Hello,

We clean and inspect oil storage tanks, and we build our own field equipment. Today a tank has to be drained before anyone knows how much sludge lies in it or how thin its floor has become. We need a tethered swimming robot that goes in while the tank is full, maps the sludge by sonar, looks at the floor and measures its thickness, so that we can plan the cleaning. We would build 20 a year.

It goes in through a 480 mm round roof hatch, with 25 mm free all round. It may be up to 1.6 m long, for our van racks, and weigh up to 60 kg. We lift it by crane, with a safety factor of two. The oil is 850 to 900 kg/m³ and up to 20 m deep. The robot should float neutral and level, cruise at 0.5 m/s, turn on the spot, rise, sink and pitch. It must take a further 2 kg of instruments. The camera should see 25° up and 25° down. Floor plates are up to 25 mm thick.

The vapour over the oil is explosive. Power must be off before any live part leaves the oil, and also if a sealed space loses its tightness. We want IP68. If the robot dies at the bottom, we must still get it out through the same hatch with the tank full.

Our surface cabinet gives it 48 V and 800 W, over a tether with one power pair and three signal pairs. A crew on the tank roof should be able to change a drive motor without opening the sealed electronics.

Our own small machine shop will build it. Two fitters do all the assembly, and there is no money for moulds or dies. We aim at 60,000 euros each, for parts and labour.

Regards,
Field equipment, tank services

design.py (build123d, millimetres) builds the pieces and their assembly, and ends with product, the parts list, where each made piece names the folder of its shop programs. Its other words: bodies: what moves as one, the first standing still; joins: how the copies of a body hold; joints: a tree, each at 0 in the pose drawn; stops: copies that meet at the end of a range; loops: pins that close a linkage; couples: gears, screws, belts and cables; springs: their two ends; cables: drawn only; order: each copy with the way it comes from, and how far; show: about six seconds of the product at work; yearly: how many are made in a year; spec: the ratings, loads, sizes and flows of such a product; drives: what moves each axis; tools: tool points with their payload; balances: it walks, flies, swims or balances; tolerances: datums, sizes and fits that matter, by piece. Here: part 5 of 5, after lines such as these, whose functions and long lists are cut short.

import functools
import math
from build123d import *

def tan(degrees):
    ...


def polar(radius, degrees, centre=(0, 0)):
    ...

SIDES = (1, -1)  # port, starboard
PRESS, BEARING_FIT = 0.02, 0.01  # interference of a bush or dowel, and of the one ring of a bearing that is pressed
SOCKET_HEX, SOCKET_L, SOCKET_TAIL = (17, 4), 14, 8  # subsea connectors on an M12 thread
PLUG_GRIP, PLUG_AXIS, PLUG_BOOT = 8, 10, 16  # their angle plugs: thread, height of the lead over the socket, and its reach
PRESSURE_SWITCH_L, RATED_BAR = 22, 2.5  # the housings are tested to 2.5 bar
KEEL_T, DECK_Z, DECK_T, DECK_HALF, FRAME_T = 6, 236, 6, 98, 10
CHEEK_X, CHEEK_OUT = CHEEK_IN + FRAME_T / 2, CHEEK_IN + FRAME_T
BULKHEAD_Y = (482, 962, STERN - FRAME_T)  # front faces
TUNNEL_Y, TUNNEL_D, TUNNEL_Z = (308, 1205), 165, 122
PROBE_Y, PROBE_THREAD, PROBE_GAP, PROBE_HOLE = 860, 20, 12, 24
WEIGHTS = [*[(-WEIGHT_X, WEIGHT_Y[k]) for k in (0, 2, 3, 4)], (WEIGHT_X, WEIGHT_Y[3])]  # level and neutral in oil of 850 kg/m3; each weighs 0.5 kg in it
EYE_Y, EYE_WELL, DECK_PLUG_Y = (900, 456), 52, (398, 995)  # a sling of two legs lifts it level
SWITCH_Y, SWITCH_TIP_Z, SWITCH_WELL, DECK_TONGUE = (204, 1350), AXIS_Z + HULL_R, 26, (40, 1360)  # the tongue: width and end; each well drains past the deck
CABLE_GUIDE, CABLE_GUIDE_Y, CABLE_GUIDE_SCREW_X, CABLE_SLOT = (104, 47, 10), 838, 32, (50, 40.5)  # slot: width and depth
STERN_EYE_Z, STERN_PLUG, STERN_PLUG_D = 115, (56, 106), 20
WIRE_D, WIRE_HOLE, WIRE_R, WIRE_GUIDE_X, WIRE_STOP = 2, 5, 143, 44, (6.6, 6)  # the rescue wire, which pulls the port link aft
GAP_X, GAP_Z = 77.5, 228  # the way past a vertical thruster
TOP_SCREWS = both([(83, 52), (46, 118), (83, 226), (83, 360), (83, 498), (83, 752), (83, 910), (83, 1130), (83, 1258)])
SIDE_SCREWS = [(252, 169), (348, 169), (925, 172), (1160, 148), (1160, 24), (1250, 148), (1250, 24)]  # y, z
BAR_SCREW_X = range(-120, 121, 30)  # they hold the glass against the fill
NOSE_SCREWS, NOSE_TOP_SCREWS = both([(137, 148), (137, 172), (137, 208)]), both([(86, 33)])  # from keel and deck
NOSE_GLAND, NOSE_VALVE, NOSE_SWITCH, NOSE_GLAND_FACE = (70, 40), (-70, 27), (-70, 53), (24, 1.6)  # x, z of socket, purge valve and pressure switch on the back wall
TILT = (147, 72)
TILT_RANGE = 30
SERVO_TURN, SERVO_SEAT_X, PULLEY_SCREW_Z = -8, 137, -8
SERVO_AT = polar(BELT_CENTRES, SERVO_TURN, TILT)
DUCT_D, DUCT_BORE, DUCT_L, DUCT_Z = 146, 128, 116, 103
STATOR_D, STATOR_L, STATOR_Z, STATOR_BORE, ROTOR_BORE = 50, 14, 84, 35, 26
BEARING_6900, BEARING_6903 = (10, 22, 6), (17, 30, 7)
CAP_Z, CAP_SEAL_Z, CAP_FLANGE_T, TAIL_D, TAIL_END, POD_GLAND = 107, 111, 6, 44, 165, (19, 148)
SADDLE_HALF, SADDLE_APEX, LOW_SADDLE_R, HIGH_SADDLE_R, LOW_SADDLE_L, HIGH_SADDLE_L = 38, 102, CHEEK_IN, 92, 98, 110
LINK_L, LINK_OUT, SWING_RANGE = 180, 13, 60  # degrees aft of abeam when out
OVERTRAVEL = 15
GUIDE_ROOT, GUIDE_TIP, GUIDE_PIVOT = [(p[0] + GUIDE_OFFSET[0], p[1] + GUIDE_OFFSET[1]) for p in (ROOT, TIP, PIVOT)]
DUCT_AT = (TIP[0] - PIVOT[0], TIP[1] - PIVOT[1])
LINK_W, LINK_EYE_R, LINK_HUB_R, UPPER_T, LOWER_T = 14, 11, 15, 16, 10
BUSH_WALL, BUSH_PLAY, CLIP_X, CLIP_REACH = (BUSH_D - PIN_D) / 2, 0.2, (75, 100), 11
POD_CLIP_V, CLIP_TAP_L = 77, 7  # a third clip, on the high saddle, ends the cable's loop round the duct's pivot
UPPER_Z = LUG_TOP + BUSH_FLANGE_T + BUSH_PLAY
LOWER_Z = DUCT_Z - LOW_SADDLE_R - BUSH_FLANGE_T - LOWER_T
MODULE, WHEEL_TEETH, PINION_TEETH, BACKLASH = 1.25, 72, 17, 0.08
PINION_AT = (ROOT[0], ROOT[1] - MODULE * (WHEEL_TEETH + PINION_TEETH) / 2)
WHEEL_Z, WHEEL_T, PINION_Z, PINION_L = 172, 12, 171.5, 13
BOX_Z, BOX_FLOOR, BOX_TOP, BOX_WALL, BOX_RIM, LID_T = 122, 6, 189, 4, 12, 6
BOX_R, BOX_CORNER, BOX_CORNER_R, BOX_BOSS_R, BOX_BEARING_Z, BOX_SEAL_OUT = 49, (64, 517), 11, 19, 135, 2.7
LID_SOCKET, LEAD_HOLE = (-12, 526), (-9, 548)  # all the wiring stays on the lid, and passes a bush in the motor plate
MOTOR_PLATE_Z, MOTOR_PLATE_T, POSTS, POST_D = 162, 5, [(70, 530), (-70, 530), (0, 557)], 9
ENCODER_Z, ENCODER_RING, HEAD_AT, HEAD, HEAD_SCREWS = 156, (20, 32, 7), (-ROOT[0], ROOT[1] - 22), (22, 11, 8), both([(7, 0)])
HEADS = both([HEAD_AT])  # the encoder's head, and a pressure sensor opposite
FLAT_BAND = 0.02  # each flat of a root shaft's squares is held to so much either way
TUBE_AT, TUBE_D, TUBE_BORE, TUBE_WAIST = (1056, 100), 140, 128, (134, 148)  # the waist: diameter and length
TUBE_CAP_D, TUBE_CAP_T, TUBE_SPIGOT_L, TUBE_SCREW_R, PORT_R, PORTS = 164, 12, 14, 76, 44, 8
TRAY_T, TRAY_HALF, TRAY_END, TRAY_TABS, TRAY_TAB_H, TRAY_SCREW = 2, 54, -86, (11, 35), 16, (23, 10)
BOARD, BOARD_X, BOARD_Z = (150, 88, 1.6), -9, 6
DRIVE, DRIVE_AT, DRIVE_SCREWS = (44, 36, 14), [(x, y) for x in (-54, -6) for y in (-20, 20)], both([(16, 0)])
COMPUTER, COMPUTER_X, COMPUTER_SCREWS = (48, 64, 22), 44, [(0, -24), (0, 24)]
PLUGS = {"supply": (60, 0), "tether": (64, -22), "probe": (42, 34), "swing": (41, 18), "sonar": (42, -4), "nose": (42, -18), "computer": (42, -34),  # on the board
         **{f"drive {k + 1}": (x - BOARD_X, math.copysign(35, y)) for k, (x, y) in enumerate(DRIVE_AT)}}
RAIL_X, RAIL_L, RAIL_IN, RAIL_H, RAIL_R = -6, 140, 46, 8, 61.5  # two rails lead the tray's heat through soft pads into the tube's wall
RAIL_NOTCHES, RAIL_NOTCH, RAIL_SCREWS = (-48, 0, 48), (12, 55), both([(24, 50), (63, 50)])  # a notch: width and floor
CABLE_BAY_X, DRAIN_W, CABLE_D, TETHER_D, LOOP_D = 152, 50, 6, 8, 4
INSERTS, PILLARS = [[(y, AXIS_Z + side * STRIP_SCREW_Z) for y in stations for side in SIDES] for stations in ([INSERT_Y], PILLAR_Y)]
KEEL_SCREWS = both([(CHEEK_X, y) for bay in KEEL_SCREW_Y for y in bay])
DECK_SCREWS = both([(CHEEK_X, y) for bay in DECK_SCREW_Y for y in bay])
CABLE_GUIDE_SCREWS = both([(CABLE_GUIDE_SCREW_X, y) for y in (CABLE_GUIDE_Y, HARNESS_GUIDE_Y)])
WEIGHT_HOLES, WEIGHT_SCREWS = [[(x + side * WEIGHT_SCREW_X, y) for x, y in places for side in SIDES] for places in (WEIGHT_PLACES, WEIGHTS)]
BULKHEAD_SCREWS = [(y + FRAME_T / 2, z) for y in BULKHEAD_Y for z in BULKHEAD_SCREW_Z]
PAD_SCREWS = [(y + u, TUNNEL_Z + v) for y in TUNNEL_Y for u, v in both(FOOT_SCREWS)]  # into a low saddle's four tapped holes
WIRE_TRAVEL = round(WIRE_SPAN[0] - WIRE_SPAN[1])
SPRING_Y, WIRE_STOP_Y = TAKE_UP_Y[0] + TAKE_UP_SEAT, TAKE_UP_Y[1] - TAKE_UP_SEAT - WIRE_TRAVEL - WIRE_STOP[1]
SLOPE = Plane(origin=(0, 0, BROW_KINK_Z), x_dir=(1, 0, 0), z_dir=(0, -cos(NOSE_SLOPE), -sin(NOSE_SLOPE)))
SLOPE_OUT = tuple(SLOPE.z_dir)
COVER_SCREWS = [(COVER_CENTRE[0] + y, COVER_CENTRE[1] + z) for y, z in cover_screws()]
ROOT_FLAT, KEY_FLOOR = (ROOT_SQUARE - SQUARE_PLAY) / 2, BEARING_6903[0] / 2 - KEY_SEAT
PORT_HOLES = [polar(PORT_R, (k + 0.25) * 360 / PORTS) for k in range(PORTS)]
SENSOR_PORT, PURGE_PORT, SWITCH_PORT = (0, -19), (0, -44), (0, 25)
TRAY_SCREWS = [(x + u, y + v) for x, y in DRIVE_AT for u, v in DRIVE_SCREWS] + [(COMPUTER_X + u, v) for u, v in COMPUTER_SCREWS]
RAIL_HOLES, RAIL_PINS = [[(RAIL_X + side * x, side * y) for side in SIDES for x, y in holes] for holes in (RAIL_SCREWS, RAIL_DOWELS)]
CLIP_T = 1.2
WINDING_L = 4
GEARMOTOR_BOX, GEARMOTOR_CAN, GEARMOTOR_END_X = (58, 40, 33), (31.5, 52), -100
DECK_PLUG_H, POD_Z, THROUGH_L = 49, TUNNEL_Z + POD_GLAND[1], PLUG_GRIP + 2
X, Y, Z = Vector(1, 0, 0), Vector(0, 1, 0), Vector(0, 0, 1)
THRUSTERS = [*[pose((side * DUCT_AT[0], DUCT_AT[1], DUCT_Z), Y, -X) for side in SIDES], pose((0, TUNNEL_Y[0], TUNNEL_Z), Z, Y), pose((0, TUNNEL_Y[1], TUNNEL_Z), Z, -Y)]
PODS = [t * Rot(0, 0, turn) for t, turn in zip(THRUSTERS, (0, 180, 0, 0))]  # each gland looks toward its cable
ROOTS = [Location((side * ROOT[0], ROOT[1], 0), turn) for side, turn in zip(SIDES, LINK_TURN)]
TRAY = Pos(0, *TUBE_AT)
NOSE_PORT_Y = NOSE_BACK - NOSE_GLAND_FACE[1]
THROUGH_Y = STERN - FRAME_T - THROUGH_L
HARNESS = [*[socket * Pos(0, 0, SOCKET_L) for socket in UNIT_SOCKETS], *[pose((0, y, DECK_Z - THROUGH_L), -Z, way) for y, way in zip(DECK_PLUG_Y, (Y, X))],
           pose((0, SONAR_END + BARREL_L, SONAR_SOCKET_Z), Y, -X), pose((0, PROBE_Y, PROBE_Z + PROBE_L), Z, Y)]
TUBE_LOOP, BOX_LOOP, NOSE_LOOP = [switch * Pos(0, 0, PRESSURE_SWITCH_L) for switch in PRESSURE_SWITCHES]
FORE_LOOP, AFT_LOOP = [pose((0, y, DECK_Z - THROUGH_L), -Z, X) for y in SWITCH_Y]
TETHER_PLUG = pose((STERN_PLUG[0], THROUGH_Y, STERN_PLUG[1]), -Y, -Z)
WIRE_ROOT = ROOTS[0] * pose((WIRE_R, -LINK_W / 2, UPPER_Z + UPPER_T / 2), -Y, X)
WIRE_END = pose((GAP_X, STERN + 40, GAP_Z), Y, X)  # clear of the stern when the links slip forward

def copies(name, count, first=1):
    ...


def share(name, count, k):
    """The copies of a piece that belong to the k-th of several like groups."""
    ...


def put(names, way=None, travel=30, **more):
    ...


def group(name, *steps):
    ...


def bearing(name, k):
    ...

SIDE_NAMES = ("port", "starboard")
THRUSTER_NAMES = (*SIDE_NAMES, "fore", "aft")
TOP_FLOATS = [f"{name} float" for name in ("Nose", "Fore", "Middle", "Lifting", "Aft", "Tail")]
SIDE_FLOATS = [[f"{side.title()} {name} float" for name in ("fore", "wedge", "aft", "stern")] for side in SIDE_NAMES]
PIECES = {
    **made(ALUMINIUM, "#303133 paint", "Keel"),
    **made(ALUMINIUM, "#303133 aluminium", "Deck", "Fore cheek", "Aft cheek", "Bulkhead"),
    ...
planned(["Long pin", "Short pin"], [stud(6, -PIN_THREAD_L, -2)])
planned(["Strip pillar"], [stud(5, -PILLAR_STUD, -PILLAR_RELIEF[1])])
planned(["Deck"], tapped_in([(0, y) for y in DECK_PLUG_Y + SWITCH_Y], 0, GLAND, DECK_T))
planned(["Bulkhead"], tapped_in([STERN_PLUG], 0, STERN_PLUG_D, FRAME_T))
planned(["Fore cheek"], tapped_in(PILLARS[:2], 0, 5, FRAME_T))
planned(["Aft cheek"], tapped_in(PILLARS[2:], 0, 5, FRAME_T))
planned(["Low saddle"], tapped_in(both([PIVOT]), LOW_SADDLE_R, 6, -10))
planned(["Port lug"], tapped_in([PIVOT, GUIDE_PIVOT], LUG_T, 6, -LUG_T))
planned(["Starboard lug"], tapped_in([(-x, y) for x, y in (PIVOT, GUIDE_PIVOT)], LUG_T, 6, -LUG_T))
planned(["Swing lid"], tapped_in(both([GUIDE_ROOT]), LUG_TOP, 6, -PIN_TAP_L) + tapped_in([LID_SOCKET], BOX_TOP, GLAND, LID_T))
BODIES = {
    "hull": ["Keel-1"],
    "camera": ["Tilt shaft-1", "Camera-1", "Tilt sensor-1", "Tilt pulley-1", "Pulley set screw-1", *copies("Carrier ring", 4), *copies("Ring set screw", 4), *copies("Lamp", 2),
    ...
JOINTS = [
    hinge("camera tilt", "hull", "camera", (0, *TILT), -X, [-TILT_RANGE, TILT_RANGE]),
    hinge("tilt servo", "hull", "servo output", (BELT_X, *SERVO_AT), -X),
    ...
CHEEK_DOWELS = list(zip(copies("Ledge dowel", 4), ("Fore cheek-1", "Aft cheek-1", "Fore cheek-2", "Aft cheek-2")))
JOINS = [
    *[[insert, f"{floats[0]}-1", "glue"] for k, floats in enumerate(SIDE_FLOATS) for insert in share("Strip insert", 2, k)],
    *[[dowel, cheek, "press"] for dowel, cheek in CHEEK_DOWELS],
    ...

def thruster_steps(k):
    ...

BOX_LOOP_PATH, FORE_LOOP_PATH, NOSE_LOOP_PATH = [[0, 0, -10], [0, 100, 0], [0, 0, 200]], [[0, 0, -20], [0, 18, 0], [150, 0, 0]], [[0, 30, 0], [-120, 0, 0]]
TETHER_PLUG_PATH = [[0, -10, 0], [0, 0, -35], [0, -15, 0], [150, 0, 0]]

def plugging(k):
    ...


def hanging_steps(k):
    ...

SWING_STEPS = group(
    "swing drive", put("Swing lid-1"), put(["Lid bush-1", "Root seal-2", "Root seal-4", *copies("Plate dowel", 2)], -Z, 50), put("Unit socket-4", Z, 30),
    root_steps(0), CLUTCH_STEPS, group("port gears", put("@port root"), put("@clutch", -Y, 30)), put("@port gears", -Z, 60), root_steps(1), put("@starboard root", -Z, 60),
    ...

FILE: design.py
# The carrier is built and tightened on its own shaft, on the bench. It goes in slantwise through the window, the long end first, and the flanges then take the shaft's ends.
CARRIER_TURN = {"at": [120, 198, 90], "axis": [0, 0.05, 1], "angle": 21}
CARRIER_PATH = [[-34, -11, 10], [-41, -87, -9], [0, -120, -60]]
NOSE_STEPS = group(
    "nose", put("Nose housing-1"), put(["Unit socket-3", "Purge valve-2", "Pressure switch-3"], Y, 15), put(["Servo case-1", "Servo output-1"], X, 40), put(copies("Servo washer", 4), X, 25), put(copies("Servo screw", 4), X, 25),
    group("port lamp", put("Carrier ring-2"), put("Tilt sensor-1", X, 20), put(copies("Sensor screw", 2), -X, 15), put("Lamp-1", -X, 10), put(share("Ring screw", 2, 1), X, 35)),
    group("starboard lamp", put("Carrier ring-4"), put("Lamp-2", X, 10), put(share("Ring screw", 2, 3), -X, 25)),
    *[group(f"{name} ring", put(f"Carrier ring-{2 * k + 1}"), put(share("Ring tie", 2, k), side * X, 20), put(share("Tie screw", 2, 2 * k), -side * X, 15)) for k, (name, side) in enumerate(zip(SIDE_NAMES, SIDES))],
    group("carrier", put("Tilt shaft-1"), put("@port ring", X, 160), put("Camera-1", -Y, 30), put("@starboard ring", -X, 125),
          *[step for k, (name, side) in enumerate(zip(SIDE_NAMES, SIDES)) for step in (
              put(share("Ring screw", 2, 2 * k), side * X, 50), put(f"@{name} lamp", side * X, 140), put(share("Tie screw", 2, 2 * k + 1), side * X, 35))], put(copies("Ring set screw", 4), -Y, 40)),
    put("@carrier", turn=CARRIER_TURN, path=CARRIER_PATH),
    *[step for k, (name, side) in enumerate(zip(SIDE_NAMES, SIDES)) for step in (
        group(f"{name} flange", put(f"Bearing flange-{k + 1}"), put(bearing("Tilt", k + 1), -side * X, 10)), put(f"@{name} flange", side * X, 45), put(share("Flange screw", 4, k), side * X, 30))],
    put("Servo pulley-1", X, 15), put("Spline screw-1", X, 15), put("Tilt pulley-1", X, 20), put("Pulley set screw-1", -Y, 20),
    put("Tilt belt-1", in_place="wound"),  # the endless belt goes on with its pulleys, and is tightened by sliding the servo in its holes
    *[step for k, side in enumerate(SIDES) for step in (
        group(f"{SIDE_NAMES[k]} cover", put(f"{SIDE_NAMES[k].title()} cover-1"), put(f"Cover O-ring-{k + 1}", -side * X, 5)),
        put(f"@{SIDE_NAMES[k]} cover", side * X, 25), put(share("Cover screw", len(COVER_SCREWS), k), side * X, 35))],
    put("Window O-ring-1", SLOPE_OUT, 15), put("Window-1", SLOPE_OUT, 15),
    *[step for n in (1, 2) for step in (group(f"bar {n}", put(f"Window bar-{n}"), put(f"Glazing strip-{n}", -SLOPE.z_dir, 15)), put(f"@bar {n}", SLOPE_OUT, 20))],
    put(copies("Bar screw", 2 * len(BAR_SCREW_X)), SLOPE_OUT, 25),
    put("Brow-1", -Y, 30), put(copies("Brow screw", 2), -Y, 40))

TRAY_STEPS = group(
    "electronics", put("Gland cap-1"), put("Tube O-ring-1", -X, 15), put(copies("Tube gland", PORTS) + ["Tether gland-1"], X, 15),
    group("tray", put("Tray-1"), put(copies("Standoff", 4), -Z, 15), put([*copies("Thruster drive", 4), "Computer-1"], -Z, 10), put(copies("Module screw", len(TRAY_SCREWS)), Z, 25),
          *[group(f"rail {k + 1}", put(f"Heat rail-{k + 1}"), put(share("Rail dowel", 2, k), -Z, 15), put(f"Rail pad-{k + 1}", side * Y, 10)) for k, side in enumerate(SIDES)],
          put("@rail 1", Z, 15), put("@rail 2", Z, 15), put("Gap pad-1", Z, 15), put(copies("Rail screw", len(RAIL_HOLES)), -Z, 30)),
    put("@tray", -X, 25), put(copies("Tray screw", 2), -X, 15), put("Power board-1", Z, 80), put(copies("Board screw", 4), Z, 80))

# For service, skins and floats come off the standing frame; the tube then slides off its tray to starboard, and the harness stays in place.
# A vertical thruster needs none of that: its guard and propeller drop through the keel, and after three strut screws and a plug its motor lifts out through the deck.
# The harness is wired into the gland cap on the bench; its plugs pass the frame's windows. The deck's two plugs go on after the floats, and come off before them.
# The take-up is built round the rescue wire on the bench; the stern's bulkhead then shuts it in.
ORDER = [
    put("Keel-1"), put(["Probe bridge-1", *copies("Trim weight", len(WEIGHTS))], Z, 15), put(copies("Weight screw", len(WEIGHT_SCREWS)) + copies("Bridge screw", 2), -Z, 20), put("Thickness probe-1", Z, 30),
    *[step for k, (dowel, cheek) in enumerate(CHEEK_DOWELS) for step in (group(f"cheek {k + 1}", put(cheek), put(dowel, -SIDES[k // 2] * X, 15)), put(f"@cheek {k + 1}", Z, 100))],
    put(copies("Keel screw", len(KEEL_SCREWS)), -Z, 20),
    put(copies("Bulkhead", 2), Z, 240), *[put(share("Bulkhead screw", len(BULKHEAD_SCREWS), k)[:-2], side * X, 100) for k, side in enumerate(SIDES)],
    SWING_STEPS, put("@swing drive", Z, 240), put(copies("Box screw", 4), -Y, 30), *hanging_steps(0), *hanging_steps(1),
    thruster_steps(2), put("@fore thruster", Z, 150), thruster_steps(3), put("@aft thruster", Z, 150),
    *[put(share("Tunnel screw", len(PAD_SCREWS), k), side * X, 100) for k, side in enumerate(SIDES)],
    group("take-up", put("Take-up tube-1"), put("Wire stop-2", Y, 160), put("Take-up spring-1", -Y, 180), put("Take-up bush-1", -Y, 10), put("Take-up bush-2", Y, 10)), put("@take-up", Y, 20),
    group("stern", put("Bulkhead-3"), put(["Lifting eye-2", "Tether socket-1"], Y, 30), put("Eye nut-2", -Y, 30)), put("@stern", Y, 40),
    *[put(share("Bulkhead screw", len(BULKHEAD_SCREWS), k)[-2:], side * X, 100) for k, side in enumerate(SIDES)],
    put("Electronics tube-1", X, 270),
    TRAY_STEPS, put("@electronics", X, 270), put(share("Tube screw", 4, 0), X, 100),
    group("sensor cap", put("Sensor cap-1"), put("Tube O-ring-2", X, 15), put(["Pressure sensor-1", "Purge valve-1", "Pressure switch-1"], -X, 15)), put("@sensor cap", -X, 100), put(share("Tube screw", 4, 1), -X, 100),
    NOSE_STEPS, put("@nose", -Y, 200), put(copies("Nose screw", len(NOSE_SCREWS)), -Z, 20), put(copies("Nose spacer", 2), Z, 30),
    *[plugging(k) for k in (0, 1, 2, 3, 7)], put("Tether plug-1", path=TETHER_PLUG_PATH),
    put("Loop plug-2", -X, PLUG_GRIP + 2), put("Loop plug-3", path=BOX_LOOP_PATH), put("End plug-1", path=NOSE_LOOP_PATH),
    group("deck", put("Deck-1"), put(["Lifting eye-1", "Lifting eye-3", *copies("Deck socket", 2), *copies("Submergence switch", 2)], Z, 25), put(["Eye nut-1", "Eye nut-3"], -Z, 15), put("Sonar-1", -Z, 30), put(copies("Sonar screw", 4), Z, 35),
          group("brow cap", put("Brow cap-1"), put(copies("Brow insert", 2), Z, 35)), put("@brow cap", -Y, 60), put(copies("Brow cap screw", 2), Z, 30)),
    put("@deck", Z, 80), put(copies("Deck screw", len(DECK_SCREWS)) + copies("Nose top screw", 2), Z, 70), *[plugging(k) for k in (4, 5, 6)],
    put("Loop plug-1", -Z, PLUG_GRIP + 2), put("Loop plug-4", path=FORE_LOOP_PATH),
    put("Cable guide-1", -Z, 50), put("Harness guide-1", path=[[0, 0, -70], [0, 90, 0], [280, 0, 0]]), put(copies("Cable guide screw", len(CABLE_GUIDE_SCREWS)), Z, 20), put(["Wire stop-1", "Wire eye-1"], in_place="threaded"),
    *[step for k, side in enumerate(SIDES) for step in (
        put(share("Strip pillar", len(PILLARS), k), side * X, 30), *[put(f"{name}-1", side * X, 120) for name in SIDE_FLOATS[k]], put(share("Side sleeve", len(SIDE_SCREWS), k), side * X, 115),
        put(copies("Float washer", len(SIDE_SCREWS), len(TOP_SCREWS) + k * len(SIDE_SCREWS) + 1), side * X, 40),
        put(share("Side float screw", len(SIDE_SCREWS), k), side * X, 125), put(share("Strip insert", len(INSERTS), k), side * X, 30))],
    *[put(f"{name}-1", Z, 90) for name in TOP_FLOATS], put(copies("Top sleeve", len(TOP_SCREWS)), Z, 55), put(copies("Float washer", len(TOP_SCREWS)), Z, 40),
    put(copies("Top float screw", len(TOP_SCREWS)), Z, 65), put(copies("Deck plug", 2), Z, 50),
    put("Upper skin-1", Z, 210),
    *[step for k, side in enumerate(SIDES) for step in (
        put([f"{SIDE_NAMES[k].title()} {name} skin-1" for name in ("fore", "aft")], side * X, 30), put([f"Fore strip-{k + 1}", f"Aft strip-{k + 1}"], side * X, 15), put(share("Strip screw", 8, k), side * X, 20))],
]

# ---------------------------------------------------------------- cables

BEND_RATIO = 3.2
RISER_X, TETHER_Z, LANE_Z, HIGH_LANE_Z = 146, 192, 199.5, 206.5
BOARD_TOP = BOARD_Z + BOARD[2]
UNDER_DECK_Z, UNDER_BOX_Z, LOOP_BAY_X = DECK_Z - THROUGH_L - PLUG_AXIS, BOX_Z - PRESSURE_SWITCH_L - PLUG_AXIS, -CHEEK_OUT - TUBE_CAP_T - PRESSURE_SWITCH_L - PLUG_AXIS


def at(body, points, place=Location()):
    return [(body, (place * Pos(p)).position) for p in points]


def hull(*points):
    return at("hull", points)


def in_tube(*points):
    return at("hull", points, TRAY)


def cable(d, corners, finish="black rubber"):
    """A cable along straight runs, with a bend at each corner."""
    ways = [(b[1] - a[1]).normalized() for a, b in zip(corners, corners[1:])]
    through = [(*corners[0], ways[0])]
    for (body, p), u, v in zip(corners[1:], ways, ways[1:]):
        reach = BEND_RATIO * d * tan(u.get_angle(v) / 2)
        through += [(body, p - u * reach, u), (body, p + v * reach, v)] if reach > 0.1 else [(body, p, v)]
    through.append((*corners[-1], ways[-1]))
    return {"d": d, "finish": finish, "through": [[body, [round(c, 2) for c in p], [round(c, 3) for c in way]] for body, p, way in through]}


def riser(port, z, lane_x):
    """Out of a gland of the tube, up the float's bay and inboard to its lane."""
    y, start = TUBE_AT[0] + PORT_HOLES[port][0], TUBE_AT[1] + PORT_HOLES[port][1]
    return hull((CHEEK_OUT + 4, y, start), (RISER_X, y, start), (RISER_X, y, z), (lane_x, y, z))


def into(plug, reach, body="hull"):
    """The last straight, into a plug's boot."""
    return at(body, [(reach, 0, PLUG_AXIS), (PLUG_BOOT, 0, PLUG_AXIS)], plug)


def out_of(plug, reach):
    """The first straight, out of a T-plug's second boot."""
    return into(plug * Rot(0, 0, 180), reach)[::-1]


def side_cable(k, port):
    """Forward to the link's root, out along its back, to the saddle's clip in a loop of 132 mm, of which the stowed duct needs 112, and down the duct's inboard side."""
    side, name = SIDES[k], SIDE_NAMES[k]
    link = at(f"{name} link", [(x, side * CLIP_REACH, UPPER_Z - CABLE_D / 2 - CLIP_T) for x in (CLIP_X[0] - 15, CLIP_X[1] + 21)], ROOTS[k])
    on_saddle = [(CLIP_REACH, POD_CLIP_V + v, HIGH_SADDLE_R + CABLE_D / 2 + CLIP_T) for v in (-16, 16)]
    pod = at(f"{name} thruster", [(side * (DUCT_AT[0] - u), DUCT_AT[1] + v, DUCT_Z + w) for u, v, w in [(52, -2, 58), *on_saddle, (43, DUCT_L, 70)]]) + into(HARNESS[k], 62, f"{name} thruster")
    return cable(CABLE_D, riser(port, HIGH_LANE_Z, side * 14) + hull((side * 14, 680, HIGH_LANE_Z), (side * 14, 614, 212)) + link + pod)


def pod_leads(k):
    """From the socket or gland, past the rear bearing: three phase wires of 0.75 mm2 to the windings, and a lead to the Hall board."""
    body, z, end = f"{THRUSTER_NAMES[k]} thruster" if k < 2 else "hull", POD_GLAND[1], STATOR_Z + STATOR_L + WINDING_L
    down = lambda y: [(POD_GLAND[0] - SOCKET_TAIL, y, z), (0, y, z), (0, y, 130), (-13.6, y, 120)]
    return [*[cable(1.6, at(body, [*down(y), (-13.6, y, 106), (-20, y, end)], PODS[k])) for y in (-2.4, -0.7, 1)],
            cable(1, at(body, [*down(2.5), (-13.6, 2.5, 103), (-8, 14, 105.5), (4, 20, 105.5), (8, 19, end + 1.2)], PODS[k]))]


def to_plug(name, z):
    x, y = PLUGS[name]
    return [(BOARD_X + x, y, z), (BOARD_X + x, y, BOARD_TOP)]


def round_the_tray(name, end_y):
    """Through the nearest notch of a heat rail."""
    x, y = PLUGS[name]
    notch = min((RAIL_X + u for u in RAIL_NOTCHES), key=lambda u: abs(u - BOARD_X - x))
    return cable(2.5, in_tube(*to_plug(name, 26)[::-1], *[(notch, math.copysign(v, y), z) for v, z in ((58, 10), (58, -10), (end_y, -10))]))


def inside(port, *points):
    return cable(3.5, in_tube((CHEEK_OUT + 4, *PORT_HOLES[port]), *points))


def under_drive(k, z):
    return [(*DRIVE_AT[k], z), (*DRIVE_AT[k], -TRAY_T - DRIVE[2])]


def nose_lead(dx, dz, *rest):
    x, z = NOSE_GLAND[0] + dx, NOSE_GLAND[1] + dz
    return cable(2, hull((x, NOSE_PORT_Y - SOCKET_TAIL, z), (x, 215, z)) + [corner for part in rest for corner in part])


def box_lead(dx, *points):
    """From the lid's socket, over the motor plate and down through its bush."""
    return cable(1.6, hull((LID_SOCKET[0] + dx, LID_SOCKET[1], BOX_TOP + LID_T - SOCKET_TAIL), (LID_SOCKET[0] + dx, LID_SOCKET[1], WHEEL_Z),
                           *[(LEAD_HOLE[0] + dx, LEAD_HOLE[1], z) for z in (WHEEL_Z, MOTOR_PLATE_Z - 6)], *points))


TAG_Z = MOTOR_PLATE_Z - GEARMOTOR_BOX[2] / 2
WIRE_GUIDE_Y = [CABLE_GUIDE_Y + side * CABLE_GUIDE[2] for side in (-1, 1)]
CABLES = [
    # The leads of tether and nose run in the cheeks' windows, clear of the guards' way out.
    cable(TETHER_D, into(TETHER_PLUG, 46)[::-1] + hull((CHEEK_X - 1, 1236, 60), (CHEEK_X - 1, 1180, 60), (66, 1140, 60), (66, 1140, TETHER_Z), (66, TUBE_AT[0], TETHER_Z),
                                                       (RISER_X, TUBE_AT[0], TETHER_Z), (157, *TUBE_AT), (CHEEK_OUT + 4, *TUBE_AT))),
    # The safety loop: two cores from plug to plug, of which each switch breaks one.
    cable(LOOP_D, hull(*[(STERN_PLUG[0], THROUGH_Y - PLUG_AXIS, z) for z in (STERN_PLUG[1] + STERN_PLUG_D / 2 + 2, 180)], (30, 1284, UNDER_DECK_Z)) + into(AFT_LOOP, 30)),
    cable(LOOP_D, out_of(AFT_LOOP, 30) + hull((-30, 1288, UNDER_DECK_Z), (-GAP_X, 1255, GAP_Z), (-GAP_X, 1140, GAP_Z), (-60, 1110, LANE_Z), (-60, TUBE_AT[0] + 30, LANE_Z), (LOOP_BAY_X, TUBE_AT[0] + 30, LANE_Z))
          + out_of(TUBE_LOOP, 30)[::-1]),
    cable(LOOP_D, into(TUBE_LOOP, 30)[::-1] + hull((LOOP_BAY_X, TUBE_AT[0] - 30, LANE_Z), (-20, TUBE_AT[0] - 30, LANE_Z), (-20, 690, LANE_Z), (-30, 670, UNDER_BOX_Z)) + out_of(BOX_LOOP, 30)[::-1]),
    cable(LOOP_D, into(BOX_LOOP, 30)[::-1] + hull((30, 540, 76), (40, 420, 76), (GAP_X, 395, GAP_Z), (GAP_X, SWITCH_Y[0], GAP_Z)) + into(FORE_LOOP, 40)),
    cable(LOOP_D, out_of(FORE_LOOP, 50) + hull((-74, 258, 200)) + into(NOSE_LOOP, 50)),
    side_cable(0, 5),
    side_cable(1, 7),
    cable(CABLE_D, riser(6, LANE_Z, 4) + hull((4, 475, LANE_Z)) + into(HARNESS[4], 40)),
    cable(CABLE_D, riser(4, HIGH_LANE_Z, 80) + into(HARNESS[5], 45)),
    cable(CABLE_D, hull((0, DECK_PLUG_Y[0] - PLUG_BOOT, POD_Z), (0, TUNNEL_Y[0] + 12, POD_Z))),
    cable(CABLE_D, hull(*[(x, y, POD_Z) for x, y in ((0, DECK_PLUG_Y[1] + PLUG_BOOT), (0, 1030), (25, 1085), (0, 1145), (0, TUNNEL_Y[1] - 12))])),
    cable(CABLE_D, riser(3, LANE_Z, 20) + hull((20, 455, LANE_Z), (NOSE_GLAND[0], 455, 110), (CHEEK_X - 1, 400, 80), (CHEEK_X - 1, 300, 80)) + into(HARNESS[2], 40)),
    cable(CABLE_D, riser(2, LANE_Z, 12) + hull((12, 484, LANE_Z), (12, 460, LANE_Z - 10), (-GAP_X, 400, GAP_Z), (-GAP_X, 170, GAP_Z)) + into(HARNESS[6], 50)),
    cable(CABLE_D, riser(1, LANE_Z, -4) + hull((-4, 610, LANE_Z)) + into(HARNESS[3], 35)),
    cable(CABLE_D, riser(0, LANE_Z, -12) + hull((-12, PROBE_Y + 40, LANE_Z)) + into(HARNESS[7], 40)),
    # The rescue wire: about 400 N from the surface slips the clutch and folds both ducts, whatever else is dead.
    cable(WIRE_D, at("port link", [(0, 0, WIRE_STOP[1]), (0, 0, -LINK_W - 6)], WIRE_ROOT)
          + hull(*[(WIRE_GUIDE_X, y, GAP_Z) for y in WIRE_GUIDE_Y], (GAP_X, BULKHEAD_Y[1] - 2, GAP_Z))
          + at("wire end", [(GAP_X, WIRE_STOP_Y, GAP_Z)]) + at("wire end", [(0, 0, 12)], WIRE_END), "stainless steel"),
    *[lead for k in range(len(THRUSTERS)) for lead in pod_leads(k)],
    # in the tube
    *[cable(3.5, in_tube((CHEEK_OUT + 4, side * 1.8, 1.5), (82, side * 1.8, 1.5), (78, side * 3.6, 30), *[(x, y + side * 3.6, z) for x, y, z in to_plug("supply", 30)])) for side in SIDES],  # 2.5 mm2 each
    cable(2.5, in_tube((CHEEK_OUT + 4, 0, -2.5), (82, 0, -2.5), (74, -7, 6), (72, -16, 22), *to_plug("tether", 22))),
    inside(0, (80, *PORT_HOLES[0]), (62, 38, 32), *to_plug("probe", 32)),
    inside(1, (70, *PORT_HOLES[1]), *to_plug("swing", PORT_HOLES[1][1])),
    inside(2, (70, *PORT_HOLES[2]), *to_plug("sonar", PORT_HOLES[2][1])),
    inside(3, (76, *PORT_HOLES[3]), *to_plug("nose", 34)),
    inside(4, (74, *PORT_HOLES[4]), (40, -43, -32), *under_drive(2, -32)),
    inside(5, (70, *PORT_HOLES[5]), *under_drive(0, -42)),
    inside(6, (70, *PORT_HOLES[6]), *under_drive(1, -42)),
    inside(7, (74, *PORT_HOLES[7]), (40, 38, -32), *under_drive(3, -32)),
    *[round_the_tray(f"drive {k + 1}", abs(y) + DRIVE[1] / 2) for k, (x, y) in enumerate(DRIVE_AT)],
    round_the_tray("computer", COMPUTER[1] / 2),
    *[cable(2, in_tube((x + DRIVE[0] / 2, y, -9), (x + DRIVE[0] / 2 + 4, y, -9))) for x, y in DRIVE_AT],  # CAN, from box to box
    # The pressure sensor's lead has 180 mm to spare, and is plugged in with the cap held off the tube.
    cable(2, in_tube(*[(x, 0, z) for x, z in ((-CHEEK_OUT - 2, SENSOR_PORT[1]), (-82, SENSOR_PORT[1]), (-82, -54), (0, -54), (0, -38), (-68, -38), (-68, -21), (COMPUTER_X - COMPUTER[0] / 2, -21))])),
    # in the nose
    nose_lead(2, 0, hull((NOSE_GLAND[0] + 2, SERVO_AT[0], NOSE_GLAND[1]), (SERVO_SEAT_X - 26.7, SERVO_AT[0], NOSE_GLAND[1]))),
    nose_lead(0.6, 2, hull((80, 200, 100), (72, 176, 96)), at("camera", [(72, 176, 43), (72, TILT[0] + 11, 43)])),
    *[nose_lead(dx, dz, hull((x, 200, 24)), at("camera", [(x, 165, 52), (x, 128, 40), (x, 128, TILT[1] - low)])) for dx, dz, x, low in ((0.6, -2, 42, 12), (-1.6, -1.2, 0, 13), (-1.6, 1.2, -42, 12))],
    # in the swing box
    *[box_lead(dx, (-20, y, TAG_Z), (x, y, TAG_Z), (x, PINION_AT[1] + tag, TAG_Z), (PINION_AT[0] + GEARMOTOR_END_X, PINION_AT[1] + tag, TAG_Z)) for dx, x, y, tag in ((-2.6, -62, 552, 10), (-0.9, -66, 555, -10))],
    *[box_lead(dx, (math.copysign(12, x), y, MOTOR_PLATE_Z - 4), (x - math.copysign(HEAD[0] / 2, x), y, MOTOR_PLATE_Z - 4)) for dx, (x, y) in zip((0.9, 2.6), HEADS)],
]


product = {
    "name": "Oil-tank cleaning and inspection robot",
    "yearly": 20,
    "pieces": PIECES,
    "bodies": BODIES,
    "joins": JOINS,
    "joints": JOINTS,
    "loops": [{"between": [f"{name} guide", f"{name} thruster"], "at": [side * GUIDE_TIP[0], GUIDE_TIP[1], UPPER_Z], "axis": [0, 0, 1]} for side, name in zip(SIDES, SIDE_NAMES)],
    "couples": [
        {"follows": "starboard swing", "drive": "port swing", "ratio": 1, "between": ["Swing wheel-2", "Swing wheel-1"]},
        {"follows": "swing pinion", "drive": "port swing", "ratio": -WHEEL_TEETH / PINION_TEETH, "between": ["Pinion-1", "Swing wheel-1"]},
        {"follows": "tilt servo", "drive": "camera tilt", "between": ["Servo pulley-1", "Tilt pulley-1"], "belt": "Tilt belt-1"},
        {"follows": "wire take-up", "drive": "port swing", "ratio": WIRE_TRAVEL / SWING_RANGE, "cable": True},
    ],
    "springs": [{"copy": "Take-up spring-1", "from": ["hull", [GAP_X, SPRING_Y, GAP_Z]], "to": ["wire end", [GAP_X, WIRE_STOP_Y, GAP_Z]]}],
    "stops": [{"joint": "port swing", "at": at, "between": ["Swing wheel-1", "Swing lid-1"]} for at in (-OVERTRAVEL, SWING_RANGE)],
    "drives": [
        {"joint": "camera tilt", "by": ["Servo case-1", "Servo output-1"], "rated": 0.6, "peak": 1.9, "speed": 30},
        # For both links together. They are swung with the side thrusters idle; the worm then holds them against the thrust.
        # A knock of over 165 N on a duct, from ahead or astern, slips the clutch; the encoder, on a root shaft, still reads true. The drives keep thrust under 60 N a duct.
        {"joint": "port swing", "by": ["Gearmotor-1", "Gearmotor shaft-1"], "rated": 14, "peak": 20, "speed": 11},
        # The speed is the motor's most: in oil the rated torque is reached at about 2,000 rpm, with about 35 N of thrust.
        *[{"joint": f"{name} propeller", "by": [f"Stator-{k + 1}", f"Rotor-{k + 1}"], "rated": 0.42, "peak": 1.2, "speed": 18000} for k, name in enumerate(THRUSTER_NAMES)],
    ],
    # The root shaft is measured from its lower bearing's shoulder and seat.
    "tolerances": {"Root shaft": {"general": "ISO 2768-mK", "datums": [[BEARING_6903[0] / 2 + 1, 0, BOX_BEARING_Z + BEARING_6903[2]], [(BEARING_6903[0] + BEARING_FIT) / 2, 0, BOX_BEARING_Z + BEARING_6903[2] / 2]],
                                  "features": [{"at": [*polar(ROOT_FLAT, a), z], "place": FLAT_BAND} for z in (LOWER_Z + LOWER_T / 2, UPPER_Z + UPPER_T / 2) for a in range(0, 360, 90)]}},
    "tools": [{"on": "Keel-1", "at": [0, PROBE_Y, 0], "payload_kg": 2}],
    "balances": True,  # it swims; floats above and trim weights below keep it level
    # 48 V, 20 A: the surface supply, with its breaker and insulation monitor, gives up to 53 V, since the tether drops 5 V (2 x 6 mm2 to 50 m, 2 x 10 mm2 to 90 m).
    #   The stop button and the safety loop open its contactor: tether socket and plug, centre gland, power board.
    #   The loop has the tether's fourth pair to itself, and an intrinsically safe feed from ahead of the contactor: two level switches and three pressure switches in series,
    #   on one chain of plugs. A robot that breaks the surface or has lost a fill is thus cut off, and cannot be switched on. Near the surface the pilot keeps it within 10 degrees of level.
    #   From there a 10 A fuse for 58 V and a lead to each thruster drive (15 A), and from each drive one cable and 20 A plugs to its motor's windings (12.6 A at peak) and Hall board.
    #   The drives hold a jammed motor to its rated current after 2 s, and together draw 15 A at most.
    # 24 V, 3 A, from a converter on the board: the swing gearmotor through its bridge (3.6 A, limited to 0.8 A), both lamps through a transistor, the sonar, the thickness probe.
    # 5 V, 3 A, from a second converter: computer, swing encoder, box sensor, pressure sensor. 5 V, 3 A, from a third: tilt servo, camera, inclinometer.
    # The computer talks to the surface over the tether's second pair, and to the drives by CAN. The worm holds the links; nothing else needs a brake.
    # Sensors in tube, nose and swing box warn of a slow leak before its switch opens. The four motors are filled with insulating oil, all but a tenth.
    # Without power a relay hands the swing gearmotor to the tether's third pair; if the motor is dead too, the rescue wire stows the ducts.
    # The tether's braid earths the frame through the socket's thread; the pillars earth skins and strips at masked spots, and screens and conductive bushes the side thrusters.
    "cables": CABLES,
    "order": ORDER,
    "show": [
        {"move": {"port swing": SWING_RANGE}, "seconds": 1.5},
        {"move": {"fore propeller": -720, "aft propeller": 720, "camera tilt": -TILT_RANGE}, "seconds": 1.2},
        {"move": {"port swing": 0, "fore propeller": -1440, "aft propeller": 1440}, "seconds": 1.5},
        {"light": True, "seconds": 0.3},
        {"move": {"port propeller": -1440, "starboard propeller": 1440, "camera tilt": TILT_RANGE}, "seconds": 1.5, "steady": True},
        {"move": {"port propeller": -2160, "starboard propeller": 720, "camera tilt": 0}, "seconds": 1, "steady": True},
    ],
    "spec": {"grams": 53000, "size": [616, 1390, 295], "volts": 48, "watts": 800, "ip": 68,
             # Twice the weight on the hoisting eye and on the sling, 1.5 times the knock at which the clutch slips, and the nitrogen fill when warm.
             "loads": [{"on": "Lifting eye-2", "newtons": 1060, "way": [0, 1, 0]}, {"on": "Lifting eye-1", "newtons": 430, "way": [0, 0, 1]}, {"on": "Lifting eye-3", "newtons": 630, "way": [0, 0, 1]},
                       *[{"on": "Duct-1", "newtons": 250, "way": [0, way, 0]} for way in SIDES],
                       *[{"in": name, "bar": RATED_BAR} for name in ("Nose housing-1", "Swing box-1", "Electronics tube-1")]]},
}
